**Kick-off: sliding 19-inch rack tray kit for four small workstations**

Studios and control rooms are moving their desk workstations into racks. They need a pull-out tray that holds four of them on edge, with their power adapters, so that a technician in the front aisle can change one machine while the other three keep running.

**Volume and cost:** 2,000 kits a year, at a factory cost of 150 dollars or less.

**What it carries**
- Four workstations in our standard carriers, 3.5 kg each. A carrier is 97 mm wide and 307 mm long. Its 2.5 mm base plate stands out 6 mm at front and rear.
- Six adapters in our holders, 0.6 kg each and up to 60 mm wide. A holder has two hooked feet 46 mm apart, 5 mm long and 1 mm thick.
- At the rear, the customer's cable arm or strap, on an M8 bolt.

**What it fits**
- EIA-310 racks with M6 cage nuts and 450 mm clear between the posts.
- 550 to 700 mm from the front posts' front face to the rear posts' rear face.
- The rear door is 750 mm behind the front posts' front face.
- The empty kit takes two rack units at most and weighs 12 kg at most.

**Use**
- Machines and adapters come fully in front of the posts. Swapping either takes no tools.
- A holder comes off with a pull of 5 to 40 N.
- Fully out, the tray stands 200 N sideways at its front end and 150 N against its end stops.
- Racks are rolled about loaded: allow 1.5 g.
- The floor sags 2.5 mm at most.
- The machines breathe from front to rear. Keep both faces open, and let no warm air back through gaps in the rack's front.
- The tray and whatever carries it are bonded to the rack within 0.1 ohm, tray in or out.

**Shop:** we are a sheet-metal enclosure firm with welding, machining, cutting, presses, bending, hardware insertion and a paint line. Outside suppliers do castings, extrusions, plating, mouldings, rubber and catalogue hardware.

The designer's answer:

**1. What the loads come to**

Four machines and six adapters weigh 4 x 3.5 + 6 x 0.6 = 17.6 kg. I rate the tray at 20 kg. A machine jerked at 1.5 g pushes with 3.5 x 9.81 x 1.5 = 52 N. The hardest case is the sideways push with the tray right out, because the whole tray is then a lever on the rack.

**2. Machines in front, adapters behind**

Four carriers side by side take 388 of the 450 mm between the posts. Side walls, guides and running gaps use up most of the 62 mm left over, and a layer of adapters underneath would need another rack unit. So the adapters go behind. The machines' base plates end 330 mm from the tray's front edge, their rear holders end at 417 mm, and the adapter mounts run from 488 to 588 mm. That gives a pan 438 x 650 mm. With its rear tabs it reaches 679 mm behind the posts' front face, which leaves 71 mm for cords before the door.

**3. Slides under the pan**

Slides beside the pan would save a unit. But a 9.6 mm slide, two 2 mm rails and a 6 mm nut take 19.6 mm a side, which leaves 408 mm inside 1.5 mm walls. Four bays need 4 x (97 + 2 play + 4 for two arms) = 412 mm, even when they touch. So the slides go into the lower unit and the ears into the upper one.

Two-member slides open by about three quarters of their length, which would leave the adapters' rear ends some 100 mm behind the posts. I buy three-member ball slides, 650 mm long with 650 mm travel. The mounts then end 64 mm in front of the posts. The pair is rated 45 kg, against 20 + 10.9 = 30.9 kg for load and whole kit.

**4. Rails that set their own depth and take the side push**

Fixed rails would mean stocking a set for each rack depth. Instead a front and a rear angle nest, and two M6 studs run in a slot 444 mm long. Two nuts a side clamp web to web. The range is 483 to 787 mm.

The 200 N push acts 631 mm in front of the posts: 126 N·m. Over slides 419 mm apart that is 300 N along each, and only a lock-out can hold it. So the slides must lock both ways when open. Each rail has a flat foot about 30 mm wide against sideways bending. At 250 N and 787 mm depth I estimate 166 MPa in the front rail, against 235 MPa yield for S235. This is still to be tested.

**5. A floor that is thin enough and stiffened by its shape**

The pan is 1.5 mm DC01. At 2 mm it would gain (438 x 650 + 2 x 41 x 650) x 0.5 x 7.85e-6 = 1.3 kg and take the kit to 12.2 kg, over the limit. Stiffness comes from shape: side walls 41 mm high, shallow recesses across the floor, and two channels 16 x 8 mm riveted underneath. One channel has a second moment of about 245 mm⁴; a strip of flat floor 100 mm wide has 28.

**6. Changing one machine among four**

Straps would have to be threaded through the 10 mm between machines. Instead, the front end of the base plate slides under a fixed hem, and a bracket holds the rear end. The hem leaves 3 mm over its rib for the 2.5 mm plate.

The bracket's toes reach over the rear end of the plate and stop the carrier's back. One captive M4 screw locks the bracket to a standoff. Undone, the bracket slides back 15 mm: twice the 6 mm overhang, and 3 mm more. The carrier then draws back and lifts out. The bracket stays hooked in the floor, so nothing gets lost. Bay pitch is 107 mm, with 99 mm clear between the arms.

**7. Adapters that pull off by hand**

Six mounts at 68 mm pitch rise 4 mm, so that the feet and their springs stay above the pan's underside. Each foot slides under a steel tongue, and a ridge on a plastic clip rises once it has passed. The steel carries the lift and the plastic only latches. I estimate 18 N to free a holder, and 11 to 30 N over the scatter of sheet, coat and friction.

**8. Air and earth**

The front and rear lips stand only 14.5 mm above the floor. An air blank 448 x 46.5 mm covers the lower unit and travels with the tray. It stands 0.5 mm in front of the rails' flanges and laps over them. Between the rails it could be only 427 mm wide, with slits beside it that widen to about 9 x 6 mm at its lower corners; now the gaps at its sides are 1 mm wide at most. The rails are zinc plated and unpainted, with serrated nuts and washers that bite to metal. A moving slide is no sure bond, so the tray has an M4 earth stud and a flexible lead to the nearest rear rack screw. With the tray right out in a 700 mm rack, the lead's ends are 720 mm apart. I make it 1.2 m long, and the slack runs with the cords. At 4 mm² it has 0.0175 x 1.2 / 4 = 0.005 ohm.

**How each piece is made**

- **Pan, front strip:** turret punch and brake, then powder. The turret cuts and forms in one setting, without a large press tool. Forms have 45 degree walls, and the high ones all point up.
- **Bay bracket, 8,000 a year:** progressive die, S235 2 mm, powder. I estimate 2.50 dollars each with the die's share, against 4.35 punched and bent singly. This needs one sheet thickness throughout.
- **Air blank, stiffeners, runners, ears:** laser, brake, powder. The ears, runners and stiffeners are symmetric, so one piece serves both places.
- **Rear tabs:** laser, both bends in one offset tool on the brake, zinc.
- **Rails:** S235 2 mm, laser, brake, zinc. The front rails' stud and rivet holes are finished in one jig.
- **Clips, 24,000 a year, and pads, 8,000:** injection moulded in PC-ABS V0 and TPE.

**Bought parts**

- One pair of slides
- Two M6 and four M4 captive thumbscrews
- Four M4 standoffs
- M4 earth stud, nut and two washers
- Earth lead, 4 mm² and 1.2 m long, with an M4 and an M6 eye; it bends, so it isn't drawn
- Four M6 studs with flange nuts
- Eight M6 rack screws with serrated washers
- 34 rivets of 3 mm and 16 of 4 mm

**Order of assembly**

1. Press the studs into the front rails. Rivet on the slides' outer members with flush heads, so that the rear rails pass over them. Add the rear rails and nuts.
2. Press the standoffs and earth stud into the pan, and the captive thumbscrews into the ears and brackets.
3. Rivet on the front strip with the air blank, and the stiffeners. Fit the earth stud's washers, with the lead's M4 eye between them, and its nut.
4. Rivet the slides' inner members to the runners, then the runners, rear tabs and ears to the pan.
5. Snap in the pads and clips. Hook in the brackets, tilted, and run down their screws.
6. Screw the rails to the rack and tighten their stud nuts. Run the tray in, put its earth lead's M6 eye under the head of the nearest rear rack screw and tighten the thumbscrews. Give the rack screws their last turn now, since the tray sets the rails' spacing.

**Check against the brief**

| Target | Verdict |
|---|---|
| 2,000 a year, 150 dollars | Not costed. Served by the bracket die, plain steel sheet, symmetric parts and catalogue slides. The whole kit, fillers included, has to be costed before release |
| Four carriers, six adapters | Met: four bays 99 mm wide for 97 mm carriers, six mounts at 68 mm pitch for 60 mm adapters, and 17.6 kg on a tray rated 20 kg |
| M8 cable arm | Met: 9 mm hole in each rear tab |
| Between posts, 450 mm | Met: 449 mm over the rail studs |
| Depth 550 to 700 mm | Met: 483 to 787 mm |
| Rear door at 750 mm | Met for the bare kit: the tray reaches 679 mm without cords, and the rear rack screws 706 mm in a 700 mm rack. Whether the customer's cable arm and the cords' loops fold into the 71 mm behind the tray is still to be settled with the buyer |
| Two units | Met: 88.1 of 88.9 mm |
| 12 kg | To be checked: 10.9 kg as drawn and 0.1 kg for the earth lead, which leaves 1.0 kg for the fillers |
| In front of the posts | Met for machines and mounts: mounts clear by 64 mm. An adapter may reach that far behind its mount; I have no length for it and must get one from the buyer |
| Swap without tools | Met: knobs, the slides' levers and hand pulls |
| Holder pull 5 to 40 N | To be tested |
| 200 N sideways, 150 N on the stops | To be tested |
| 1.5 g | To be tested, adapters too: each pulls 0.6 x 9.81 x 1.5 = 8.8 N on its latch, against 11 N at the low end of my estimate. If one slips off, the clip's ridge must be higher |
| Sag 2.5 mm | To be tested |
| Open faces | Missed slightly: the lip covers the lowest 11 mm of the machines' fronts, the corner posts 2 mm at the outer edges, and a bracket's foot 46 mm wide stands behind the lowest 13 mm of each back. The lip stiffens the floor and the foot holds the machine, so I ask the buyer: do the machines breathe through these strips, or may they stay covered? |
| No warm air back | Missed: the 10 mm gaps between the machines stay open, and so does the space over them, up to the rack's next panel. Removable soft fillers must close the front between the machines, beside the outer two and over all four; their height has to be worked out from the carriers, and they add cost and weight |
| 0.1 ohm | To be tested, tray in and out; the earth lead takes 0.005 ohm of it and follows the tray's 650 mm travel |

**Trade-offs I accept**

- Replacement slides must have lock-outs that hold both ways, since these take the side push when the tray is out.
- A carrier has 0.5 mm play upwards, 1 mm lengthwise and up to 2 mm sideways, so it can rattle when the rack is rolled. I accept this only if the 1.5 g test shows no harm; otherwise the bays need softer or closer guides.
- Cords need a slack loop.
- Taking the whole tray off means unloading it and undoing the earth lead with a spanner.

The model that follows still lacks the fillers, and I won't release it without them. The pan and the bracket's die also wait for the buyer's answer about the covered strips.

design.py (build123d, millimetres) builds the pieces and their assembly, and ends with product, the parts list, where each made piece names the folder of its shop programs. Its other words: bodies: what moves as one, the first standing still; joins: how the copies of a body hold; joints: a tree, each at 0 in the pose drawn; after: joints that move first; holds_by: the pair that keeps a setting, or hand, or load; stops: copies that meet at the end of a range; order: each copy with the way it comes from, and how far; show: about six seconds of the product at work; stands: false if it is held, hung or bolted down; mounted: what a wall, door or bench holds; set: formed after fitting; comes_out: pulls right out; hosted: borne by the machine named in part_of; part_of: the larger machine; limbs: a latch, tab or flap that bends as part of its piece; carries: the load of its use; yearly: how many are made in a year; spec: the ratings, loads, sizes and flows of such a product; turn: leaves its place by turning; tools: tool points with their payload.

FILE: design.py
"""Sliding 19-inch rack tray for four small workstations on edge, on telescopic slides and depth-adjustable rails."""
from math import radians, tan

from build123d import *


SIDES = (-1, 1)
LOW = (Align.CENTER, Align.CENTER, Align.MIN)


def both_sides(*offsets):
    return sorted({side * offset for side in SIDES for offset in offsets})


# Rack faces: EIA-310, 19 inch. The kit takes 2U: rails and slides the lower unit, the ears the upper.
U, PANEL_W, PANEL_H, POST_X = 44.45, 482.6, 43.65, 465.1 / 2
RAIL_HOLES = (5.95, 37.7)  # the outer holes of a unit, from a panel's lower edge
RACK_SLOT = (10, 7)  # for M6 screws in the rack's cage nuts; takes up the rack's tolerance in width
DEPTH, DEPTH_MIN, DEPTH_MAX = 640, 483, 787  # front post to rear post

# Sheet thicknesses, which are also the inside bend radii
SHEET, THICK = 1.5, 2
RIVET_HOLE, EDGE_R = 3.2, 2

# Pan
PAN_W, PAN_L = 438, 650
PAN_Z, LIP_H, RECESS_H, MOUNT_H = 47, 16, 1.5, 4  # heights
WALL_X, FLOOR_Z, WALL_H = PAN_W / 2, PAN_Z + SHEET, U + PANEL_H - PAN_Z
STEP_Y, STEP_L, STEP_H = 247, 8, 4  # the walls are lower in front of here
FRONT_POST, REAR_POST, LIP_R = 12, 16, 10  # the lips rise to the walls' height at the corners
RELIEF, CORNER_GAP, POST_CHAMFER = 4.5, 0.3, 4
WALL_HOLE, WALL_HOLE_YS, WALL_HOLE_H = 4, (56, 68, 270, 445, 590), 22
RECESS_L, RECESS_W, RECESS_R, RECESS_YS = 405, 34, 2, (60, 192, 453)  # flats of the cross recesses
BAY_RECESS_W, BAY_RECESS_Y = 54, 334
MOUNT_W, MOUNT_L, MOUNT_R = 18, 92, 1  # flat of an adapter mount
MOUNT_PITCH, MOUNT_Y = 68, 538
MOUNT_XS = [(i - 2.5) * MOUNT_PITCH for i in range(6)]
OPENING_W, OPENING_L, TONGUE_W, TONGUE_L = 9, 18.5, 4, 5
CATCH_W, CATCH_L, CATCH_Y = 9, 2.8, -5.4  # slot for a clip's barb
CLIPS = [(x, y) for x in MOUNT_XS for y in (510, 556)]
PAD_HOLE = (11, 7, 2)
PADS = [(x, 237) for x in both_sides(58, 144)]
WINDOW = (16, 11, 2)
WINDOWS = [(x, 30) for x in both_sides(88, 191)]
EARTH_D, EARTH_X, EARTH_Y = 4, 190, 635  # stud for the earth lead, which leaves with the cords at the rear tab

# Face of a bay, the maker's own: a computer or its carrier, 97 wide and 307 long, has a sole that stands out
# at both ends. The front strip's hem holds one end down, the bracket's toes the other
SOLE_T, SOLE_REACH, SOLE_PLAY = 2.5, 6, 0.5
SEAT_H = 3.5  # of the pads and the strip's rib over the floor
HOLD_H = SEAT_H + SOLE_T + SOLE_PLAY

# Bay brackets, from the middle of the plate's front edge
BAY_PITCH, BAY_Y = 107, 336
BAY_XS = [(i - 1.5) * BAY_PITCH for i in range(4)]
BAY_W, BAY_L, BAY_H, BAY_CHAMFER = 99, 81, 22, 10
STANDOFF_D, STANDOFF_H = 7.1, 16  # under the plate
BAY_Z = PAN_Z + STANDOFF_H
BAY_DROP = BAY_Z - FLOOR_Z + RECESS_H  # down to the recess that the hooks' lugs stand in
FOOT_DROP = BAY_Z - FLOOR_Z - HOLD_H
BAY_TRAVEL = 2 * SOLE_REACH + 3  # frees both ends of a sole, so that the computer lifts straight out
ARM_ROOT, ARM_TIP, ARM_LOW = 25, -30, 5
JOGGLE, JOGGLE_Y, JOGGLE_ANGLE = 2, 22, 20
FOOT_X, FOOT_W, FOOT_L, TOE_W, TOE_L, TOE_R = 4, 46, 11, 8, 4.5, 3
NOTCH_W, NOTCH_L, HOOK_Y = 11, 10, 5
HOOK_W, HOOK_L, HOOK_PLAY, LUG_W, LUG_H = 7, 18, 0.7, 3.5, 5  # hooks slide under the floor, their lugs on it
HOOK_XS = [FOOT_X + x for x in both_sides((FOOT_W + NOTCH_W) / 2)]
HOOK_AHEAD = 0.8  # of a slot before its hook; the slot's ends stop the bracket, still hooked
HOOK_SLOT = (HOOK_W + 2 * HOOK_PLAY, HOOK_AHEAD + THICK + BAY_TRAVEL, 0.5)
HOOK_SLOTS = [(bay + x, BAY_Y + HOOK_Y - HOOK_AHEAD + HOOK_SLOT[1] / 2) for bay in BAY_XS for x in HOOK_XS]
DISH_L, DISH_W, DISH_R, DISH_H, DISH_Y = 58, 15, 4, 2.5, 38
DIMPLE_D, DIMPLE_H, DIMPLE_X = 4, 1, 37.5  # flat metal is left between dimple and dish
TIE_L, TIE_W, TIE_X = 9, 2.5, 4.5
BAY_SCREW_Y, BAY_SCREW_D, BAY_FERRULE_HOLE = 73, 4, 7.9
STANDOFFS = [(x, BAY_Y + BAY_SCREW_Y) for x in BAY_XS]

# Front strip
STRIP_FRONT, STRIP_BACK = 3, 41
HEM_W, HEM_R, HEM_BACK = 414, (HOLD_H - SHEET) / 2, 17
HEM_Y = STRIP_FRONT + SHEET + HEM_R
HEM_HOLE, HEM_HOLES = 2, [(x, 11.5) for x in both_sides(65, 194)]
RIB_L, RIB_W, RIB_R, RIB_H, RIB_Y = 400, 2, 0.5, SEAT_H - SHEET, 14  # under the hem
DIVIDER_L, DIVIDER_W, DIVIDER_R, DIVIDER_H = 6, 5, 2, 4
DIVIDERS = [(x, 31) for x in both_sides(0, BAY_PITCH)]  # they stop short of the slots and the rear edge
CHEEK_X, CHEEK_FRONT, CHEEK_H = BAY_XS[-1] + BAY_W / 2, HEM_Y + SHEET, HOLD_H + SHEET
NOSE_SLOT, END_SLOT, SLOT_Y = (53, 2, 0.5), (18, 2, 0.5), 20  # the end slots stop short of the cheeks' bends
NOSE_SLOTS, END_SLOTS = [(x, SLOT_Y) for x, _ in DIVIDERS], [(x, SLOT_Y) for x in both_sides(196)]
STRIP_RIVETS = [(bay + x, 21) for bay in BAY_XS for x in both_sides(19)]

# Air blank on the strip's rivets: it shuts the lower unit while the tray is home
BLANK_W, BLANK_H, BLANK_L = 448, 46.5, 27
BLANK_GAP, BLANK_NOTCH = 0.5, 6  # it laps over the rails' flanges, this far in front of them; notches clear the ears

# Stiffeners under the two rows of rivets
STIFFENER_L, STIFFENER_W, STIFFENER_H = 394, 16, 8
STIFFENER_ROWS = {293: both_sides(0, 189), 426: both_sides(0, 160)}
STIFFENER_RIVETS = [(x, y) for y, xs in STIFFENER_ROWS.items() for x in xs]
FLOOR_RIVETS = STRIP_RIVETS + STIFFENER_RIVETS

# Ears, and rear tabs for a cable arm
EAR_Z, EAR_L, EAR_RIVET_YS, EAR_FERRULE_HOLE = U + PANEL_H / 2, 42, (12, 36), 9.5
TAB_Z, TAB_H, TAB_L, TAB_OFFSET = FLOOR_Z + 16, 34, 31, 8.5
TAB_HOLE, TAB_HOLE_Y = 9, 22
TAB_LEG, TAB_RIVETS = 24, [(-13, z) for z in both_sides(9)]  # leg on the wall

# Telescopic slides. They lie under the pan's edges, since it leaves only 6 mm a side between the posts
SLIDE_L, SLIDE_H, SLIDE_T, SLIDE_WALL, TRAVEL = 650, 35.3, 9.6, 1.2, 650
SLIDE_X, SLIDE_Y, SLIDE_Z = 214.5, 4, 24  # back, front end and middle of the outer member
INNER_H, RACE_D, RACE_PLAY = 23.8, 2.4, 0.05
SLIDE_HOLE, SLIDE_SINK, ACCESS_HOLE, OUTER_RIVET_YS = 4.1, 6.5, 10, (36, 164, 292, 420)

# Runners, which carry the pan on the slides' inner members
RUNNER_L, RUNNER_UP, RUNNER_DOWN, RUNNER_Y = 572, 19, 33, 338
RUNNER_PITCH, RUNNER_RIVET_Z = 92, FLOOR_Z + 7
RUNNER_RIVET_YS = both_sides(*[i * RUNNER_PITCH for i in (1, 2, 3)])
INNER_RIVET_YS = both_sides(96, 256)

# Rails: nested angles, whose feet take the side load of the tray when it is out
POST_Y, REAR_Y = THICK, THICK + DEPTH  # faces of the posts
RAIL_L, REAR_L, RAIL_H, RAIL_START, RAIL_FOOT_X, FLANGE_X = 478, 475, 42, 6, 186, 223
FOOT_NOTCH = (20, 24)
STUD_D, STUD_L, STUD_YS, STUD_Z, REAR_SLOT = 6, 10, (336, 470), 16, 7

# Clips and pads
CLIP_W, CLIP_T, CLIP_LEG, CLIP_LEAF, CLIP_TIP = 7.5, 1.2, 6.5, 13.7, 0.8
CLIP_JAW, CLIP_R, BARB, BARB_L, BARB_PLAY, DRAFT = 8.5, 0.6, 0.6, 2.2, 0.4, 0.5  # lower jaw and barb
THROAT_R = 0.3  # root radius of the throat, and its room for the coat
THROAT = SHEET + THROAT_R  # it closes to the bare sheet at the barb, so that the jaw presses on the coat and the clip can't rock
HOLDER_T, RIDGE_H, RIDGE_TOP, RIDGE_L, RIDGE_ANGLE = 1, 1, 0.5, 4, 40  # a holder's foot, as long as the tongue, and its detent
PAD, TREAD_R = (15, 11, 2), 0.3
PAD_STEM, PAD_WALL, BEAD = 3.5, 1.3, 0.4

# Captive thumbscrews of ears and bays: thread, its reach, ferrule's diameter and height, knob's diameter, foot and top
THUMB_D, THUMB_REACH, BAY_REACH, KNOB_TOP = 6, 14, 6.5, 27
EAR_SCREW = (THUMB_D, THUMB_REACH, 10.5, 17, 16, 15, KNOB_TOP)
BAY_SCREW = (BAY_SCREW_D, BAY_REACH, 8.8, 6.5, 11, 1.5, 10)
LOCK_T = 0.5  # serrated washers pressed flat

# Rivets in a wall, as (y, z)
EAR_RIVETS = [(y, EAR_Z) for y in EAR_RIVET_YS]
RUNNER_RIVETS = [(RUNNER_Y + y, RUNNER_RIVET_Z) for y in RUNNER_RIVET_YS]
REAR_RIVETS = [(PAN_L + y, TAB_Z + z) for y, z in TAB_RIVETS]
WALL_RIVETS = EAR_RIVETS + RUNNER_RIVETS + REAR_RIVETS


def section(t, *middle, r=None):
    """Cross-section of bent sheet along its middle line."""
    start, *rest = map(Vector, middle)
    with BuildSketch() as sheet:
        with BuildLine():
            for corner, after in zip(rest, rest[1:]):
                into, out = (corner - start).normalized(), (after - corner).normalized()
                setback = ((r or t) + t / 2) * tan(radians(into.get_angle(out)) / 2)
                leg = Line(start, corner - into * setback)
                start = TangentArc(leg @ 1, corner + out * setback, tangent=into) @ 1
            Line(start, rest[-1])
        trace(line_width=t)
    return sheet.sketch


def emboss(spots, t, length, width, r, h):
    """Presses a flat up or down by h, with 45 degree walls, into the sheet that lies on z = 0."""
    with BuildPart() as form:
        with BuildSketch():
            if length == width == 2 * r:
                Circle(r + abs(h))
            else:
                RectangleRounded(length + 2 * abs(h), width + 2 * abs(h), r + abs(h))
        extrude(amount=h, taper=45)
    outer, inner = (t, 0) if h > 0 else (0, t)
    for z, mode in (outer, Mode.ADD), (inner, Mode.SUBTRACT):
        with Locations([(x, y, z) for x, y in spots]):
            add(form.part, mode=mode)


def opening():
    """Opening of an adapter mount, with the tongue that a holder's foot slides under."""
    half = [(OPENING_W / 2, 0), (OPENING_W / 2, OPENING_L), (TONGUE_W / 2, OPENING_L), (TONGUE_W / 2, OPENING_L - TONGUE_L)]
    return half + [(-x, y) for x, y in reversed(half)]


def make_pan():
    with BuildPart() as pan:
        with Locations((0, PAN_L / 2)):
            Box(PAN_W, PAN_L, WALL_H, align=LOW)
        fillet(edges().group_by(Axis.Z)[0], 2 * SHEET)
        with BuildPart(mode=Mode.SUBTRACT):
            with Locations((0, PAN_L / 2, SHEET)):
                Box(PAN_W - 2 * SHEET, PAN_L - 2 * SHEET, WALL_H, align=LOW)
            fillet(edges().group_by(Axis.Z)[0], SHEET)
        # Open corners with bend reliefs
        with Locations([(x, y) for x in both_sides(WALL_X) for y in (0, PAN_L)]):
            Box(2 * RELIEF, 2 * RELIEF, RELIEF, align=LOW, mode=Mode.SUBTRACT)
        with Locations([(x, y) for x in both_sides(WALL_X - SHEET - CORNER_GAP / 2) for y in (0, PAN_L)]):
            Box(CORNER_GAP, 2 * SHEET, WALL_H, align=LOW, mode=Mode.SUBTRACT)
        # Low lips between the corner posts
        for y, post, top in (0, FRONT_POST, WALL_H - STEP_H), (PAN_L, REAR_POST, WALL_H):
            with BuildSketch(Plane.XZ.offset(-y)):
                with Locations((0, LIP_H + WALL_H / 2)):
                    RectangleRounded(PAN_W - 2 * post, WALL_H, LIP_R)
                with Locations([(x, top) for x in both_sides(WALL_X - post)]):
                    RegularPolygon(POST_CHAMFER, 4)
            extrude(amount=SHEET, both=True, mode=Mode.SUBTRACT)
        # Step and holes in the walls
        with BuildSketch(Plane.YZ):
            Polygon((0, WALL_H - STEP_H), (STEP_Y, WALL_H - STEP_H), (STEP_Y + STEP_L, WALL_H), (0, WALL_H), align=None)
            with Locations([(y, WALL_HOLE_H) for y in WALL_HOLE_YS]):
                Circle(WALL_HOLE / 2)
            with Locations([(y, z - PAN_Z) for y, z in WALL_RIVETS]):
                Circle(RIVET_HOLE / 2)
        extrude(amount=WALL_X, both=True, mode=Mode.SUBTRACT)
        # Cross recesses and adapter mounts
        emboss([(0, y) for y in RECESS_YS], SHEET, RECESS_L, RECESS_W, RECESS_R, -RECESS_H)
        emboss([(0, BAY_RECESS_Y)], SHEET, RECESS_L, BAY_RECESS_W, RECESS_R, -RECESS_H)
        emboss([(x, MOUNT_Y) for x in MOUNT_XS], SHEET, MOUNT_W, MOUNT_L, MOUNT_R, MOUNT_H)
        # Holes in the floor
        with BuildSketch():
            with Locations(CLIPS):
                Polygon(*opening(), align=None)
            with Locations([(x, y + CATCH_Y) for x, y in CLIPS]):
                Rectangle(CATCH_W, CATCH_L)
            for spots, size in (WINDOWS, WINDOW), (PADS, PAD_HOLE), (HOOK_SLOTS, HOOK_SLOT):
                with Locations(spots):
                    RectangleRounded(*size)
            for spots, d in (FLOOR_RIVETS, RIVET_HOLE), (STANDOFFS, STANDOFF_D), ([(EARTH_X, EARTH_Y)], EARTH_D):
                with Locations(spots):
                    Circle(d / 2)
        extrude(amount=LIP_H, both=True, mode=Mode.SUBTRACT)
    return pan.part


def make_front_strip():
    mid = SHEET / 2
    with BuildPart() as strip:
        # Open hem, under which the soles' front ends go
        with BuildSketch(Plane.YZ):
            with BuildLine():
                Line((CHEEK_FRONT, mid), (HEM_Y, mid))
                TangentArc((HEM_Y, mid), (HEM_Y, HOLD_H + mid), tangent=(-1, 0))
                Line((HEM_Y, HOLD_H + mid), (HEM_BACK, HOLD_H + mid))
            trace(line_width=SHEET)
        extrude(amount=HEM_W / 2, both=True)
        # A cheek at each end and the dividers hold the soles sideways; they stand on the rib
        with BuildSketch(Plane.XZ.offset(-STRIP_BACK)):
            add(section(SHEET, (-CHEEK_X - mid, CHEEK_H), (-CHEEK_X - mid, mid), (CHEEK_X + mid, mid), (CHEEK_X + mid, CHEEK_H)))
        extrude(amount=STRIP_BACK - CHEEK_FRONT)
        emboss([(0, RIB_Y)], SHEET, RIB_L, RIB_W, RIB_R, RIB_H)
        emboss(DIVIDERS, SHEET, DIVIDER_W, DIVIDER_L, DIVIDER_R, DIVIDER_H)
        with BuildSketch():
            for spots, size in (WINDOWS, WINDOW), (NOSE_SLOTS, NOSE_SLOT), (END_SLOTS, END_SLOT):
                with Locations(spots):
                    RectangleRounded(*size)
            with Locations(STRIP_RIVETS):
                Circle(RIVET_HOLE / 2)
        extrude(amount=SHEET, mode=Mode.SUBTRACT)
        with BuildSketch(Plane.XY.offset(HOLD_H)), Locations(HEM_HOLES):
            Circle(HEM_HOLE / 2)
        extrude(amount=SHEET, mode=Mode.SUBTRACT)
    return strip.part


def make_air_blank():
    mid = SHEET / 2
    face = -BLANK_GAP - mid
    with BuildPart() as blank:
        with BuildSketch(Plane.YZ):
            add(section(SHEET, (face, -BLANK_H), (face, -mid), (BLANK_L, -mid)))
        extrude(amount=BLANK_W / 2, both=True)
        fillet(edges().filter_by(Axis.Y).group_by(Axis.Z)[0], EDGE_R)
        # The bend and the flange under the pan stop short of the ears
        with Locations([(x, 0, -2 * SHEET - CORNER_GAP) for x in both_sides(BLANK_W / 2)]):
            Box(2 * BLANK_NOTCH, 3 * BLANK_L, 4 * SHEET, align=LOW, mode=Mode.SUBTRACT)
        with BuildSketch():
            with Locations(STRIP_RIVETS):
                Circle(RIVET_HOLE / 2)
            with Locations(WINDOWS):
                RectangleRounded(*WINDOW)
        extrude(amount=-SHEET, mode=Mode.SUBTRACT)
    return blank.part


def make_bay_bracket():
    mid, side = THICK / 2, (BAY_W - THICK) / 2
    with BuildPart() as bracket:
        # Plate with a flange at each side
        with BuildSketch(Plane.XZ.offset(-BAY_L)):
            add(section(THICK, (-side, BAY_H), (-side, mid), (side, mid), (side, BAY_H)))
        extrude(amount=BAY_L - ARM_ROOT)
        chamfer(edges().filter_by(Axis.X).group_by(Axis.Z)[-1].group_by(Axis.Y)[-1], BAY_CHAMFER)
        with BuildSketch():
            Rectangle(BAY_W - 2 * ARM_LOW, ARM_ROOT, align=(Align.CENTER, Align.MIN))
            with Locations((FOOT_X, 0)):
                Rectangle(FOOT_W + 2 * NOTCH_W, 2 * NOTCH_L, mode=Mode.SUBTRACT)
        extrude(amount=THICK)
        # Guide arms, joggled outward to flank the computer
        with BuildSketch(Plane.XY.offset(ARM_LOW)):
            joggle_end = JOGGLE_Y - JOGGLE / tan(radians(JOGGLE_ANGLE))
            add(section(THICK, (side, ARM_ROOT), (side, JOGGLE_Y), (side + JOGGLE, joggle_end), (side + JOGGLE, ARM_TIP)))
            mirror(about=Plane.YZ)
        extrude(amount=BAY_H - ARM_LOW)
        fillet(edges().filter_by(Axis.X).group_by(Axis.Y)[0], EDGE_R)
        # Foot with two toes, which pass over the sole and stop the computer's back
        with BuildSketch(Plane.YZ.offset(FOOT_X)):
            add(section(THICK, (NOTCH_L, mid), (0, mid), (0, mid - FOOT_DROP), (-FOOT_L, mid - FOOT_DROP)))
        extrude(amount=FOOT_W / 2, both=True)
        with Locations((FOOT_X, -FOOT_L, -FOOT_DROP)):
            Box(FOOT_W - 2 * TOE_W, 2 * TOE_L, THICK, align=LOW, mode=Mode.SUBTRACT)
        fillet(edges().filter_by(Axis.Z).filter_by_position(Axis.Y, -FOOT_L - mid, -FOOT_L + mid), TOE_R)
        # Hooks under the floor, each with a lug that stands on it
        leg, toe = HOOK_Y + mid, -BAY_DROP - SHEET - HOOK_PLAY - mid
        for way, x in zip(SIDES, HOOK_XS):
            with BuildSketch(Plane.YZ.offset(x)):
                add(section(THICK, (NOTCH_L, mid), (leg, mid), (leg, toe), (HOOK_Y - HOOK_L, toe)))
            extrude(amount=HOOK_W / 2, both=True)
            with Locations((x + way * (HOOK_W + LUG_W) / 2, leg, -BAY_DROP)):
                Box(LUG_W, THICK, LUG_H, align=LOW)
        # Dish with slots for a cable tie, dimples, and the hole of the thumbscrew's ferrule
        emboss([(0, DISH_Y)], THICK, DISH_L, DISH_W, DISH_R, -DISH_H)
        emboss([(x, DISH_Y) for x in both_sides(DIMPLE_X)], THICK, DIMPLE_D, DIMPLE_D, DIMPLE_D / 2, -DIMPLE_H)
        with BuildSketch():
            with Locations([(x, DISH_Y) for x in both_sides(TIE_X)]):
                SlotOverall(TIE_L, TIE_W, rotation=90)
            with Locations((0, BAY_SCREW_Y)):
                Circle(BAY_FERRULE_HOLE / 2)
        extrude(amount=DISH_H, both=True, mode=Mode.SUBTRACT)
    return bracket.part


def make_stiffener():
    side, mid = (STIFFENER_W - SHEET) / 2, -SHEET / 2
    with BuildPart() as stiffener:
        with BuildSketch(Plane.YZ):
            add(section(SHEET, (-side, -STIFFENER_H), (-side, mid), (side, mid), (side, -STIFFENER_H)))
        extrude(amount=STIFFENER_L / 2, both=True)
        with Locations([(x, 0) for x in sorted({x for xs in STIFFENER_ROWS.values() for x in xs})]):
            Hole(RIVET_HOLE / 2)
    return stiffener.part

def make_ear():
    """Right ear, from the wall's front end; turned over it is the left one. Face: EIA-310, 1U."""
    mid = THICK / 2
    with BuildPart() as ear:
        with BuildSketch():
            add(section(THICK, (mid, EAR_L), (mid, mid), (PANEL_W / 2 - WALL_X, mid)))
        extrude(amount=PANEL_H / 2, both=True)
        fillet(edges().filter_by(Axis.Y).group_by(Axis.X)[-1] + edges().filter_by(Axis.X).group_by(Axis.Y)[-1], EDGE_R)
        with Locations(Plane.XZ), Locations((POST_X - WALL_X, 0)):
            Hole(EAR_FERRULE_HOLE / 2)
        with Locations(Plane.YZ), Locations([(y, 0) for y in EAR_RIVET_YS]):
            Hole(RIVET_HOLE / 2)
    return ear.part


def make_rear_tab():
    """Right tab, from the wall's rear end; turned over it is the left one."""
    mid, cross = SHEET / 2, 1.5 * SHEET
    with BuildPart() as tab:
        with BuildSketch():
            add(section(SHEET, (mid, -TAB_LEG), (mid, cross), (mid - TAB_OFFSET, cross), (mid - TAB_OFFSET, TAB_L)))
        extrude(amount=TAB_H / 2, both=True)
        ends = edges().filter_by(Axis.X).group_by(Axis.Y)
        fillet(ends[0] + ends[-1], EDGE_R)
        with Locations(Plane.YZ):
            with Locations((TAB_HOLE_Y, 0)):
                Hole(TAB_HOLE / 2)
            with Locations(TAB_RIVETS):
                Hole(RIVET_HOLE / 2)
    return tab.part

def make_runner():
    """Right runner, from the pan's lower edge, which lies on its step; turned round it is the left one."""
    mid = THICK / 2
    web = SLIDE_X - SLIDE_T - WALL_X - mid
    with BuildPart() as runner:
        with BuildSketch(Plane.XZ):
            add(section(THICK, (mid, RUNNER_UP), (mid, -mid), (web, -mid), (web, -RUNNER_DOWN)))
        extrude(amount=RUNNER_L / 2, both=True)
        ends = edges().filter_by(Axis.X).group_by(Axis.Z)
        fillet(ends[0] + ends[-1], EDGE_R)
        with Locations(Plane.YZ):
            with Locations([(y, RUNNER_RIVET_Z - PAN_Z) for y in RUNNER_RIVET_YS]):
                Hole(RIVET_HOLE / 2)
            with Locations([(y, SLIDE_Z - PAN_Z) for y in INNER_RIVET_YS]):
                Hole(SLIDE_HOLE / 2)
    return runner.part


def rail_angle(x, z, length):
    """Angle with its web's inner face at x and its underside at z, from its post at y = 0. Face: EIA-310 post."""
    mid = THICK / 2
    neck = z + 2 * THICK + mid
    with BuildPart() as rail:
        with BuildSketch(Plane.XZ.offset(-length)):
            add(section(THICK, (x + mid, RAIL_H), (x + mid, z + mid), (RAIL_FOOT_X, z + mid)))
        extrude(amount=length - RAIL_START)
        with BuildSketch(Plane.XY.offset(neck)):
            add(section(THICK, (x + mid, RAIL_START), (x + mid, -mid), (FLANGE_X, -mid)))
        extrude(amount=RAIL_H - neck)
        with BuildSketch(Plane.XZ):
            with Locations((FLANGE_X, 0)):
                RectangleRounded(PANEL_W / 2 - FLANGE_X, PANEL_H, mid, align=(Align.MIN, Align.MIN))
            with Locations([(POST_X, hole) for hole in RAIL_HOLES]):
                SlotOverall(*RACK_SLOT, mode=Mode.SUBTRACT)
        extrude(amount=THICK)
    return rail.part


def make_front_rail_right():
    with BuildPart() as rail:
        add(rail_angle(SLIDE_X, THICK, RAIL_L))
        with BuildSketch(), Locations((RAIL_FOOT_X, 0)):
            RectangleRounded(*[2 * size for size in FOOT_NOTCH], EDGE_R)
        extrude(amount=2 * THICK, mode=Mode.SUBTRACT)
        # The slide's rivets lie flush, so that the rear rail passes over them
        with Locations(Plane.YZ.offset(SLIDE_X + THICK)):
            with Locations([(y - POST_Y, STUD_Z) for y in STUD_YS]):
                Hole(STUD_D / 2)
            with Locations([(y - POST_Y, SLIDE_Z) for y in OUTER_RIVET_YS]):
                CounterSinkHole(SLIDE_HOLE / 2, SLIDE_SINK / 2, counter_sink_angle=90)
    return rail.part


def make_front_rail_left():
    return mirror(make_front_rail_right(), Plane.YZ)


def make_rear_rail_left():
    """It is fitted turned round, with its flange behind the rear post. The slot's ends stop the studs."""
    near, far = POST_Y + DEPTH_MIN - STUD_YS[1], POST_Y + DEPTH_MAX - STUD_YS[0]
    with BuildPart() as rail:
        add(rail_angle(SLIDE_X + THICK, 0, REAR_L))
        with BuildSketch(Plane.YZ.offset(SLIDE_X + THICK)), Locations(((near + far) / 2, STUD_Z)):
            SlotOverall(far - near + STUD_D, REAR_SLOT)
        extrude(amount=THICK, mode=Mode.SUBTRACT)
    return rail.part


def make_rear_rail_right():
    return mirror(make_rear_rail_left(), Plane.YZ)


def make_clip():
    """Grips the front edge of an opening. The ridge on its leaf rises behind a holder's foot."""
    catch, under, low = CATCH_Y + CATCH_L / 2 - BARB_PLAY, -THROAT - CLIP_T, -THROAT - HOLDER_T
    crest, knee = CLIP_LEAF - RIDGE_H / tan(radians(RIDGE_ANGLE)), CLIP_LEAF - RIDGE_L
    with BuildPart() as clip:
        with BuildSketch(Plane.YZ):
            Polygon((0, 0), (0, -THROAT), (catch, -SHEET), (catch, BARB - SHEET), (catch - BARB, BARB - SHEET), (catch - BARB_L, -THROAT),
                    (-CLIP_JAW, -THROAT - BARB), (-CLIP_JAW, under), (0, under), (knee, low - CLIP_T), (CLIP_LEAF, low - CLIP_TIP),
                    (CLIP_LEAF, low), (crest, low + RIDGE_H), (crest - RIDGE_TOP, low + RIDGE_H), (knee, low),
                    (CLIP_T, -THROAT), (CLIP_T, CLIP_T), (-CLIP_LEG, CLIP_T), (-CLIP_LEG, 0), align=None)
            fillet(vertices().filter_by_position(Axis.X, CLIP_T / 2, 2 * CLIP_T), CLIP_R)
            fillet(vertices().sort_by_distance((0, -THROAT))[0], THROAT_R)
        extrude(amount=CLIP_W / 2, both=True, taper=DRAFT)
    return clip.part


def make_pad():
    """Anti-slip pad, as high as the front strip's rib; its hollow stem snaps through the floor."""
    length, width, r = PAD_HOLE
    with BuildPart() as pad:
        with BuildSketch():
            RectangleRounded(*PAD)
        extrude(amount=SEAT_H, taper=3)
        with BuildSketch():
            RectangleRounded(*PAD_HOLE)
        extrude(amount=-SHEET)
        with BuildSketch(Plane.XY.offset(-SHEET)):
            RectangleRounded(length + 2 * BEAD, width + 2 * BEAD, r + BEAD)
        extrude(amount=SHEET - PAD_STEM, taper=20)
        with BuildSketch(Plane.XY.offset(-PAD_STEM)):
            RectangleRounded(length - 2 * PAD_WALL, width - 2 * PAD_WALL, 1)
        extrude(amount=PAD_STEM + SEAT_H / 2, taper=2, mode=Mode.SUBTRACT)
        # Tread
        with Locations((0, 0, SEAT_H)):
            Cylinder(TREAD_R, PAD[0], rotation=(0, 90, 0), mode=Mode.SUBTRACT)
            Cylinder(TREAD_R, PAD[1], rotation=(90, 0, 0), mode=Mode.SUBTRACT)
    return pad.part


# Bought parts

def turned(*steps, bore=0):
    """Round part from (diameter, from z, to z)."""
    with BuildPart() as part:
        for d, z0, z1 in steps:
            with Locations((0, 0, z0)):
                Cylinder(d / 2, z1 - z0, align=LOW)
        if bore:
            Hole(bore / 2)
    return part.part


def cross_recess(z, size):
    with Locations((0, 0, z)):
        for angle in 0, 90:
            Box(size, size / 5, size * 0.8, rotation=(0, 0, angle), mode=Mode.SUBTRACT)


def make_thumbscrew(d, reach, ferrule_d, ferrule_h, knob_d, foot, top):
    with BuildPart() as screw:
        add(turned((knob_d, foot, top)))
        fillet(edges().filter_by(GeomType.CIRCLE), (knob_d - ferrule_d) / 3)
        add(turned((ferrule_d + 0.4, 0, ferrule_h)), mode=Mode.SUBTRACT)
        add(turned((d, -reach, ferrule_h)))
        chamfer(edges().sort_by(Axis.Z)[0], d / 6)
        with Locations((0, 0, top)), PolarLocations(knob_d * 0.53, 12):
            Cylinder(knob_d / 16, 2 * top, mode=Mode.SUBTRACT)
        cross_recess(top, d + 0.5)
    return screw.part


def make_ferrule(hole, d, reach, ferrule_d, ferrule_h, *knob):
    # The knurled clinch shank is drawn plain and a little over its hole
    return turned((hole + 0.08, -THICK, 0), (ferrule_d, 0, ferrule_h), bore=d + 0.2)


def make_rivet(grip, d=3):
    r, head, height = d / 2, 0.875 * d, 0.6 * d
    with BuildPart() as rivet:
        with BuildSketch(Plane.XZ):
            with BuildLine():
                Polyline((head, 0), (r, 0), (r, -grip), (head, -grip))
                TangentArc((0, -grip - height), (head, -grip), tangent=(1, 0))
                Line((0, -grip - height), (0, height))
                TangentArc((0, height), (head, 0), tangent=(1, 0))
            make_face()
        revolve(axis=Axis.Z)
    return rivet.part


def make_flush_rivet(grip):
    with BuildPart() as rivet:
        add(turned((SLIDE_HOLE, -grip, 0), (SLIDE_SINK, -grip - 1.6, -grip)))
        Cone(SLIDE_HOLE / 2, SLIDE_SINK / 2, (SLIDE_SINK - SLIDE_HOLE) / 2, align=(Align.CENTER, Align.CENTER, Align.MAX))
    return rivet.part


def make_rack_screw():
    with BuildPart() as screw:
        add(turned((6, -12, 0), (10.5, 0, 3.3)))
        fillet(edges().sort_by(Axis.Z)[-1], 2.8)
        with BuildSketch(Plane.XY.offset(3.3)):
            RegularPolygon(2, 6, major_radius=False)
        extrude(amount=-2.1, mode=Mode.SUBTRACT)
    return screw.part


def make_nut(d, flats, height, flange=0):
    with BuildPart() as nut:
        with BuildSketch():
            RegularPolygon(flats / 2, 6, major_radius=False)
        extrude(amount=height)
        if flange:
            Cylinder(flange / 2, height / 4, align=LOW)
        Hole(d / 2)
    return nut.part


# A slide's members, from the back of the outer one. The rows of balls are drawn as beads on the middle member;
# the rubber-cushioned stops, the lock-out and its lever are left off
OUTER_RACES = [(-SLIDE_T / 2, z) for z in both_sides(SLIDE_H / 2 - SLIDE_WALL - RACE_D / 3)]
INNER_RACES = [(-SLIDE_T * 3 / 4, z) for z in both_sides(INNER_H / 2 + RACE_D / 3)]


def slide_channel(back, tips, height, races, holes):
    side = (height - SLIDE_WALL) / 2
    with BuildPart() as member:
        with BuildSketch(Plane.XZ):
            add(section(SLIDE_WALL, (tips, side), (back, side), (back, -side), (tips, -side), r=0.3))
            with Locations(races):
                Circle(RACE_D / 2 + RACE_PLAY, mode=Mode.SUBTRACT)
        extrude(amount=-SLIDE_L)
        with Locations(Plane.YZ), Locations([(y - SLIDE_Y, 0) for y in holes]):
            Hole(SLIDE_HOLE / 2)
    return member.part


def make_slide_middle():
    with BuildPart() as member:
        with BuildSketch(Plane.XZ):
            with Locations((-SLIDE_T / 2, 0)):
                Rectangle(SLIDE_T - 3 * SLIDE_WALL, SLIDE_H - 3 * SLIDE_WALL)
            with Locations((0, 0), (-SLIDE_T, 0)):
                Rectangle(SLIDE_T - SLIDE_WALL, INNER_H + SLIDE_WALL, mode=Mode.SUBTRACT)
            with Locations(OUTER_RACES + INNER_RACES):
                Circle(RACE_D / 2)
        extrude(amount=-SLIDE_L)
        # The outer member's rivets are set through these
        with Locations(Plane.YZ), Locations([(y - SLIDE_Y, 0) for y in OUTER_RIVET_YS]):
            Hole(ACCESS_HOLE / 2)
    return member.part


def handed(side, x, y, z):
    """A right-hand piece, turned over for the left."""
    return Location((side * x, y, z), (0, 90 - 90 * side, 0))


def outward(side, x, y, z, way=1):
    """A round part whose axis points to its side of the rack."""
    return Location((side * x, y, z), (0, 90 * side * way, 0))


def earthed(depth):
    """A round part on the earth stud, this far under the floor's top, whose axis points down."""
    return Location((EARTH_X, EARTH_Y, FLOOR_Z - depth), (180, 0, 0))


def forward(side, y, z, way=1):
    """A round part on a post's line of holes, whose axis points to the front."""
    return Location((side * POST_X, y, z), (90 * way, 0, 0))


STUDS = [(side, y, STUD_Z) for side in SIDES for y in STUD_YS]
RACK_SCREWS = [(side, y, z, way) for y, way in ((POST_Y - THICK, 1), (REAR_Y + THICK, -1)) for side in SIDES for z in RAIL_HOLES]

if __name__ == "__main__":
    bracket, stiffener, ear, tab, runner = make_bay_bracket(), make_stiffener(), make_ear(), make_rear_tab(), make_runner()
    clip, pad, rack_screw, rail_nut = make_clip(), make_pad(), make_rack_screw(), make_nut(STUD_D, 10, 6, flange=14.2)
    rivet, long_rivet, strip_rivet = make_rivet(2 * SHEET), make_rivet(SHEET + THICK), make_rivet(3 * SHEET)
    slide_rivet, flush_rivet = make_rivet(THICK + SLIDE_WALL, 4), make_flush_rivet(THICK + SLIDE_WALL)
    thumbscrew, ferrule = make_thumbscrew(*EAR_SCREW), make_ferrule(EAR_FERRULE_HOLE, *EAR_SCREW)
    bay_screw, bay_ferrule = make_thumbscrew(*BAY_SCREW), make_ferrule(BAY_FERRULE_HOLE, *BAY_SCREW)
    outer = slide_channel(-SLIDE_WALL / 2, SLIDE_WALL - SLIDE_T, SLIDE_H, OUTER_RACES, OUTER_RIVET_YS)
    inner = slide_channel(SLIDE_WALL / 2 - SLIDE_T, -SLIDE_T / 2 - SLIDE_WALL, INNER_H, INNER_RACES, [RUNNER_Y + y for y in INNER_RIVET_YS])
    middle = make_slide_middle()
    # Clinch heads lie flush and are left off, as are the teeth of washers and nuts
    standoff, stud = turned((STANDOFF_D, 0, STANDOFF_H), bore=BAY_SCREW_D), turned((STUD_D, 0, STUD_L))
    earth_washer, rack_washer = turned((8, 0, LOCK_T), bore=4.3), turned((11, 0, LOCK_T), bore=6.4)
    assembly = Compound(children=[
        Location((0, 0, PAN_Z)) * make_pan(),  # Pan-1
        Location((0, 0, FLOOR_Z)) * make_front_strip(),  # Front strip-1
        Location((0, 0, PAN_Z)) * make_air_blank(),  # Air blank-1
        *[Location((0, y, PAN_Z)) * stiffener for y in STIFFENER_ROWS],  # Stiffener
        *[handed(side, WALL_X, 0, EAR_Z) * ear for side in SIDES],  # Ear
        *[handed(side, WALL_X, PAN_L, TAB_Z) * tab for side in SIDES],  # Rear tab
        *[Location((side * WALL_X, RUNNER_Y, PAN_Z), (0, 0, 90 - 90 * side)) * runner for side in SIDES],  # Runner
        *[Location((x, y, FLOOR_Z + SHEET)) * strip_rivet for x, y in STRIP_RIVETS],  # Strip rivet
        *[Location((x, y, FLOOR_Z)) * rivet for x, y in STIFFENER_RIVETS],  # Rivet
        *[outward(side, WALL_X + SHEET, y, z) * rivet for side in SIDES for y, z in REAR_RIVETS],  # Rivet
        *[outward(side, WALL_X + THICK, y, z) * long_rivet for side in SIDES for y, z in EAR_RIVETS],  # Ear rivet
        *[outward(side, WALL_X + THICK, y, z) * long_rivet for side in SIDES for y, z in RUNNER_RIVETS],  # Runner rivet
        *[Location((x, y, FLOOR_Z + MOUNT_H)) * clip for x, y in CLIPS],  # Clip
        *[Location((x, y, FLOOR_Z)) * pad for x, y in PADS],  # Pad
        *[Location((x, y, PAN_Z)) * standoff for x, y in STANDOFFS],  # Standoff
        *[Location((x, BAY_Y, BAY_Z)) * bracket for x in BAY_XS],  # Bay bracket
        *[Location((x, y, BAY_Z + THICK)) * bay_ferrule for x, y in STANDOFFS],  # Bay ferrule
        *[Location((x, y, BAY_Z + THICK)) * bay_screw for x, y in STANDOFFS],  # Bay screw
        earthed(0) * turned((EARTH_D, 0, 8)),  # Earth stud-1
        *[earthed(SHEET + i * LOCK_T) * earth_washer for i in range(2)],  # Earth washer
        earthed(SHEET + 2 * LOCK_T) * make_nut(EARTH_D, 7, 3.2),  # Earth nut-1
        *[forward(side, 0, EAR_Z) * ferrule for side in SIDES],  # Ear ferrule
        *[forward(side, 0, EAR_Z) * thumbscrew for side in SIDES],  # Thumbscrew
        *[handed(side, SLIDE_X, SLIDE_Y, SLIDE_Z) * outer for side in SIDES],  # Slide outer member
        *[handed(side, SLIDE_X, SLIDE_Y, SLIDE_Z) * middle for side in SIDES],  # Slide middle member
        *[handed(side, SLIDE_X, SLIDE_Y, SLIDE_Z) * inner for side in SIDES],  # Slide inner member
        *[outward(side, SLIDE_X - SLIDE_T + SLIDE_WALL, RUNNER_Y + y, SLIDE_Z) * slide_rivet for side in SIDES for y in INNER_RIVET_YS],  # Slide rivet
        *[outward(side, SLIDE_X + THICK, y, SLIDE_Z) * flush_rivet for side in SIDES for y in OUTER_RIVET_YS],  # Flush rivet
        Location((0, POST_Y, 0)) * make_front_rail_left(),  # Left front rail-1
        Location((0, POST_Y, 0)) * make_front_rail_right(),  # Right front rail-1
        Location((0, REAR_Y, 0), (0, 0, 180)) * make_rear_rail_left(),  # Left rear rail-1
        Location((0, REAR_Y, 0), (0, 0, 180)) * make_rear_rail_right(),  # Right rear rail-1
        *[outward(side, SLIDE_X, y, z) * stud for side, y, z in STUDS],  # Stud
        *[outward(side, SLIDE_X + 2 * THICK, y, z) * rail_nut for side, y, z in STUDS],  # Rail nut
        *[forward(side, y, z, way) * rack_washer for side, y, z, way in RACK_SCREWS],  # Rack washer
        *[forward(side, y - way * LOCK_T, z, way) * rack_screw for side, y, z, way in RACK_SCREWS],  # Rack screw
    ])


def copies(name, last, first=1):
    return [f"{name}-{i}" for i in range(first, last + 1)]


def put(names, way, travel=20):
    return {"put": names, "from": way, "travel": travel}


def made(folder, material="steel DC01", finish="#262628 paint", **more):
    return {"folder": folder, "material": material, "finish": finish, **more}


def of_side(name, i, each):
    """The left (1) or right (2) copies of a piece that each side has so many of."""
    return copies(name, i * each, (i - 1) * each + 1)


UP, DOWN, FRONT, REAR = [0, 0, 1], [0, 0, -1], [0, -1, 0], [0, 1, 0]
BLACK, ORANGE, ZINC = "blackened steel", "#f09a50 plastic", "zinc steel"
HANDS = [(1, -1, "left", "Left front rail-1", "Left rear rail-1"), (2, 1, "right", "Right front rail-1", "Right rear rail-1")]
BAYS = list(enumerate(BAY_XS, 1))
N_STRIP, N_FLOOR, N_RUNNER = len(STRIP_RIVETS), len(STIFFENER_RIVETS), len(RUNNER_RIVETS)
THUMB_UNDONE, BAY_UNDONE, SLACK = 10 * 360, 7 * 360, 360
UNLOCKED = {f"{hand} thumbscrew": THUMB_UNDONE for _, _, hand, *_ in HANDS}
STAGES = ("left stage", "right stage", "pull")
THUMB_UNIT = {"bought": "captive spring-loaded thumbscrew M6, clinch-in", "material": "steel", "finish": BLACK}
BAY_UNIT = {"bought": "captive spring-loaded thumbscrew M4, clinch-in, float 0.6", "material": "steel", "finish": BLACK}
SLIDE_UNIT = {"bought": "telescopic ball-bearing rack slide 35.3 x 9.6 x 650, three members, full extension, cushioned stops, "
                        "lock-out with release lever, disconnect, 45 kg and 250 N sideways a pair", "material": "steel", "finish": ZINC}

product = {
    "name": "Rack tray kit for four small workstations",
    "yearly": 2000,
    "part_of": "19-inch rack",
    "stands": False,
    # The rear rails are screwed to the rack too, at its rear posts; all cage nuts belong to the rack
    "mounted": ["Left front rail-1", "Right front rail-1", *copies("Rack screw", 8)],
    "pieces": {
        "Pan": made("pan"),
        "Front strip": made("front_strip"),
        "Air blank": made("air_blank"),
        "Bay bracket": made("bay_bracket", "mild steel S235"),
        "Stiffener": made("stiffener"),
        "Ear": made("ear"),
        "Rear tab": made("rear_tab", "mild steel S235", ZINC),
        "Runner": made("runner", "mild steel S235"),
        # The rails are unpainted: serrated nuts bond their halves, and serrated washers bond each end to its rack screws
        "Left front rail": made("front_rail_left", "mild steel S235", ZINC),
        "Right front rail": made("front_rail_right", "mild steel S235", ZINC),
        "Left rear rail": made("rear_rail_left", "mild steel S235", ZINC),
        "Right rear rail": made("rear_rail_right", "mild steel S235", ZINC),
        "Clip": made("clip", "PC-ABS V0", ORANGE, flexible=True),
        "Pad": made("pad", "TPE", ORANGE),
        "Slide outer member": SLIDE_UNIT,
        "Slide middle member": SLIDE_UNIT,
        "Slide inner member": SLIDE_UNIT,
        "Ear ferrule": THUMB_UNIT,
        "Thumbscrew": {**THUMB_UNIT, "threads": [{"male": True, "d": THUMB_D, "pitch": 1, "from": [0, 0, 0], "to": [0, 0, -THUMB_REACH]}]},
        "Bay ferrule": BAY_UNIT,
        "Bay screw": {**BAY_UNIT, "threads": [{"male": True, "d": BAY_SCREW_D, "pitch": 0.7, "from": [0, 0, 0], "to": [0, 0, -BAY_REACH]}]},
        "Rivet": {"bought": "RIVET 3x3", "finish": BLACK},
        "Strip rivet": {"bought": "RIVET 3x4.5", "finish": BLACK},
        "Ear rivet": {"bought": "RIVET 3x3.5", "finish": BLACK},
        "Runner rivet": {"bought": "RIVET 3x3.5", "finish": BLACK},
        "Slide rivet": {"bought": "RIVET 4x3.2"},
        "Flush rivet": {"bought": "countersunk solid rivet 4 mm, 90 degree head", "material": "steel", "finish": ZINC, "set": True},
        "Standoff": {"bought": "STANDOFF M4x16"},
        "Earth stud": {"bought": "STUD M4x8", "finish": BLACK},
        "Earth washer": {"bought": "serrated lock washer DIN 6798 A for M4", "material": "spring steel", "finish": ZINC},
        "Earth nut": {"bought": "ISO4032 M4"},
        "Stud": {"bought": "STUD M6x10"},
        "Rail nut": {"bought": "serrated flange nut DIN 6923 M6", "material": "steel", "finish": ZINC,
                     "threads": [{"male": False, "d": STUD_D, "pitch": 1, "from": [0, 0, 0], "to": [0, 0, 6]}]},
        "Rack washer": {"bought": "serrated lock washer DIN 6798 A for M6", "material": "spring steel", "finish": ZINC},
        "Rack screw": {"bought": "ISO7380 M6x12", "finish": ZINC, "hosted": True},
    },
    "bodies": {
        "rails": [],
        **{f"{hand} middle member": [f"Slide middle member-{i}"] for i, _, hand, *_ in HANDS},
        "tray": ["Pan-1", "Front strip-1", "Air blank-1", "Earth stud-1", "Earth nut-1", *copies("Clip", len(CLIPS)), *copies("Slide rivet", 8),
                 *copies("Strip rivet", N_STRIP), *copies("Rivet", N_FLOOR + 4), *copies("Runner rivet", 2 * N_RUNNER),
                 *[c for name in ("Stiffener", "Ear", "Ear ferrule", "Rear tab", "Runner", "Slide inner member", "Earth washer") for c in copies(name, 2)],
                 *[c for name in ("Ear rivet", "Pad", "Standoff") for c in copies(name, 4)]],
        **{f"{hand} thumbscrew": [f"Thumbscrew-{i}"] for i, _, hand, *_ in HANDS},
        **{f"{hand} rear rail": [rear, *of_side("Rack screw", i + 2, 2), *of_side("Rack washer", i + 2, 2)] for i, _, hand, _, rear in HANDS},
        **{f"rail nut {i}": [f"Rail nut-{i}"] for i in range(1, 5)},
        **{f"bracket {i}": [f"Bay bracket-{i}", f"Bay ferrule-{i}"] for i, _ in BAYS},
        **{f"bay screw {i}": [f"Bay screw-{i}"] for i, _ in BAYS},
    },

    "joins": [
        *[[name, "Pan-1", "snap"] for name in copies("Clip", len(CLIPS)) + copies("Pad", 4)],
        # These are clinched: the press makes the sheet flow into the fastener's undercut, with no interference fit
        *[[name, "Pan-1", "press"] for name in ("Earth stud-1", *copies("Standoff", 4))],
        *[[f"Ear ferrule-{i}", f"Ear-{i}", "press"] for i, *_ in HANDS],
        *[[f"Bay ferrule-{i}", f"Bay bracket-{i}", "press"] for i, _ in BAYS],
        *[[name, front, "press"] for i, _, _, front, _ in HANDS for name in of_side("Stud", i, 2)],
        # All rivets are upset like these, and swell to fill the holes that are drawn with play
        *[[name, other, "stake"] for i, *_ in HANDS for name in of_side("Ear rivet", i, 2) for other in (f"Ear-{i}", "Pan-1")],
        *[[name, other, "stake"] for i, _, _, front, _ in HANDS for name in of_side("Flush rivet", i, 4) for other in (front, f"Slide outer member-{i}")],
    ],

    "joints": [
        # Right out, both slides lock both ways, which also keeps the tray from slewing under a push from the side.
        # Their levers free the tray to go home, or to come off with the inner members
        *[{"name": f"{hand} stage", "type": "slide", "on": "rails", "moves": f"{hand} middle member", "at": [side * SLIDE_X, SLIDE_Y, SLIDE_Z],
           "axis": FRONT, "range": [0, TRAVEL / 2], "after": {**UNLOCKED, "pull": TRAVEL / 2},
           "holds_by": [f"Slide middle member-{i}", f"Slide outer member-{i}"]} for i, side, hand, *_ in HANDS],
        {"name": "pull", "type": "slide", "on": "left middle member", "moves": "tray", "at": [-SLIDE_X, SLIDE_Y, SLIDE_Z], "axis": FRONT,
         "range": [0, TRAVEL / 2], "after": UNLOCKED, "holds_by": ["Slide inner member-1", "Slide middle member-1"]},
        # The thread leaves the rack's cage nut after about 8 turns; the unit's spring draws it back the rest
        *[{"name": f"{hand} thumbscrew", "type": "screw", "on": "tray", "moves": f"{hand} thumbscrew", "at": [side * POST_X, 0, EAR_Z],
           "axis": FRONT, "pitch": 1, "range": [0, THUMB_UNDONE], "hosted": True} for _, side, hand, *_ in HANDS],
        *[{"name": f"rail nut {i}", "type": "screw", "on": "rails", "moves": f"rail nut {i}", "at": [side * SLIDE_X, y, z],
           "axis": [side, 0, 0], "pitch": 1, "range": [0, 6 * 360], "comes_out": True} for i, (side, y, z) in enumerate(STUDS, 1)],
        *[{"name": f"{hand} depth", "type": "slide", "on": "rails", "moves": f"{hand} rear rail", "at": [side * SLIDE_X, STUD_YS[0], STUD_Z],
           "axis": REAR, "range": [DEPTH_MIN - DEPTH, DEPTH_MAX - DEPTH], "after": {f"rail nut {2 * i - 1}": SLACK, f"rail nut {2 * i}": SLACK},
           "holds_by": [f"Rail nut-{2 * i}", rear]} for i, side, hand, _, rear in HANDS],
        *[{"name": f"bracket {i}", "type": "slide", "on": "tray", "moves": f"bracket {i}", "at": [x, BAY_Y, BAY_Z], "axis": REAR,
           "range": [0, BAY_TRAVEL], "after": {f"bay screw {i}": BAY_UNDONE}, "holds_by": [f"Bay screw-{i}", f"Standoff-{i}"]} for i, x in BAYS],
        *[{"name": f"bay screw {i}", "type": "screw", "on": f"bracket {i}", "moves": f"bay screw {i}", "at": [x, BAY_Y + BAY_SCREW_Y, BAY_Z],
           "axis": UP, "pitch": 0.7, "range": [0, BAY_UNDONE]} for i, x in BAYS],
    ],
    "limbs": [{"name": f"clip {i}", "of": f"Clip-{i}", "box": [[-CLIP_W, CLIP_T + CLIP_R, -5], [CLIP_W, CLIP_LEAF + 1, 0]],
               "at": [x, y + CLIP_T + CLIP_R, FLOOR_Z + MOUNT_H - THROAT - CLIP_T / 2], "axis": [-1, 0, 0], "range": [0, 5]}
              for i, (x, y) in enumerate(CLIPS, 1)],
    "stops": [
        *[{"joint": f"{hand} depth", "at": depth - DEPTH, "between": [rear, f"Stud-{stud}"]}
          for i, _, hand, _, rear in HANDS for depth, stud in ((DEPTH_MIN, 2 * i), (DEPTH_MAX, 2 * i - 1))],
        *[{"joint": f"bracket {i}", "at": at, "between": [f"Bay bracket-{i}", "Pan-1"]} for i, _ in BAYS for at in (0, BAY_TRAVEL)],
    ],
    "order": [
        *[step for i, side, _, front, rear in HANDS for step in (
            put([front], UP),
            put(of_side("Stud", i, 2), [-side, 0, 0]),
            put([f"Slide outer member-{i}", f"Slide middle member-{i}"], [-side, 0, 0], 40),
            put(of_side("Flush rivet", i, 4), [side, 0, 0]),
            put([rear], [side, 0, 0], 60),
            put(of_side("Rail nut", i, 2), [side, 0, 0]))],
        *[put(of_side(name, end, 4), way) for end, way in ((1, FRONT), (2, REAR)) for name in ("Rack washer", "Rack screw")],
        {"group": "tray", "steps": [
            {"put": ["Pan-1"]},
            put(copies("Standoff", 4), DOWN),
            put(["Earth stud-1"], UP),
            put(["Front strip-1"], UP, 40),
            put(["Air blank-1", *copies("Stiffener", 2)], DOWN),
            put(copies("Strip rivet", N_STRIP) + copies("Rivet", N_FLOOR), UP),
            *[put([name], DOWN) for name in (*copies("Earth washer", 2), "Earth nut-1")],
            *[step for i, side, hand, *_ in HANDS for step in (
                {"group": f"{hand} runner", "steps": [
                    {"put": [f"Runner-{i}"]}, put([f"Slide inner member-{i}"], [side, 0, 0]), put(of_side("Slide rivet", i, 4), [side, 0, 0])]},
                put([f"@{hand} runner"], [side, 0, 0], 30),
                put(of_side("Runner rivet", i, N_RUNNER), [side, 0, 0]),
                put([f"Rear tab-{i}"], [side, 0, 0]),
                put(copies("Rivet", N_FLOOR + 2 * i, N_FLOOR + 2 * i - 1), [side, 0, 0]),
                {"group": f"{hand} ear", "steps": [{"put": [f"Ear-{i}"]}, put([f"Ear ferrule-{i}", f"Thumbscrew-{i}"], FRONT)]},
                put([f"@{hand} ear"], [side, 0, 0]),
                put(of_side("Ear rivet", i, 2), [side, 0, 0]))],
            put(copies("Pad", 4), UP),
            {"put": copies("Clip", len(CLIPS)), "path": [[0, CLIP_LEG + 0.5, 0], [0, 0, -10]]},
            # A bracket goes in tilted, its hooks' tips first; its captive screw comes with it, drawn back, and is then run down
            *[step for i, x in BAYS for step in (
                {"group": f"bay {i}", "steps": [{"put": [f"Bay bracket-{i}"]}, put([f"Bay ferrule-{i}"], UP)]},
                {"put": [f"@bay {i}"], "turn": {"at": [x, BAY_Y + HOOK_Y, BAY_Z - BAY_DROP], "axis": [1, 0, 0], "angle": 20},
                 "path": [[0, BAY_TRAVEL - 2, 0], [0, 0, 4], [0, 6, 2.5], [0, 0, 50]]})],
            put(copies("Bay screw", 4), UP)]},
        # The rack screws get their last turn with the tray in, which sets the rails' spacing
        put(["@tray"], FRONT, 700),
    ],
    "show": [
        {"move": UNLOCKED, "seconds": 0.6},
        {"move": dict.fromkeys(STAGES, TRAVEL / 2), "seconds": 1.8},
        {"move": {f"bay screw {i}": BAY_UNDONE for i, _ in BAYS}, "seconds": 0.4},
        {"move": {f"bracket {i}": BAY_TRAVEL for i, _ in BAYS}, "seconds": 0.4},
        {"move": {f"bracket {i}": 0 for i, _ in BAYS}, "seconds": 0.4},
        {"move": {f"bay screw {i}": 0 for i, _ in BAYS}, "seconds": 0.4},
        {"move": dict.fromkeys(STAGES, 0), "seconds": 1.8},
        {"move": dict.fromkeys(UNLOCKED, 0), "seconds": 0.6},
    ],
    # Four computers of 4 kg on the rib and the pads, and 4 kg of adapters on the mounts
    "carries": [{"on": ["Front strip-1", *copies("Pad", 4)], "newtons": 160}, {"on": ["Pan-1"], "newtons": 40}],
    "spec": {
        "size": [PANEL_W, KNOB_TOP + PAN_L + TAB_L, U + PANEL_H],
        "grams": 10900,
        "rated_kg": 20,
        # A pull against the stops, a push sideways at the tray's nose, and one computer thrown back or up at 1.5 g
        "loads": [{"joint": "pull", "newtons": 200},
                  {"on": "Pan-1", "newtons": 250, "way": [1, 0, 0], "at": [-WALL_X, EAR_L / 2, FLOOR_Z + SHEET]},
                  {"on": "Bay bracket-2", "newtons": 60, "way": REAR, "at": [BAY_XS[1] + FOOT_X, BAY_Y - FOOT_L, FLOOR_Z + HOLD_H + THICK / 2]},
                  {"on": "Front strip-1", "newtons": 60, "way": UP, "at": [BAY_XS[1], HEM_BACK - SOLE_REACH / 2, FLOOR_Z + HOLD_H]}],
        # The ears are 1U high; the tray's front is 2U with the air blank below them
        "mates": [["Ear-1", "rack 19 2U"], ["Right front rail-1", "rack 19 rail"]],
        # Both thumbscrews are undone and gripped
        "swap": {"pull": FRONT, "grip": "Thumbscrew-1", "release": "left thumbscrew", "tools": False, "undo": copies("Thumbscrew", 2)},
    },
}
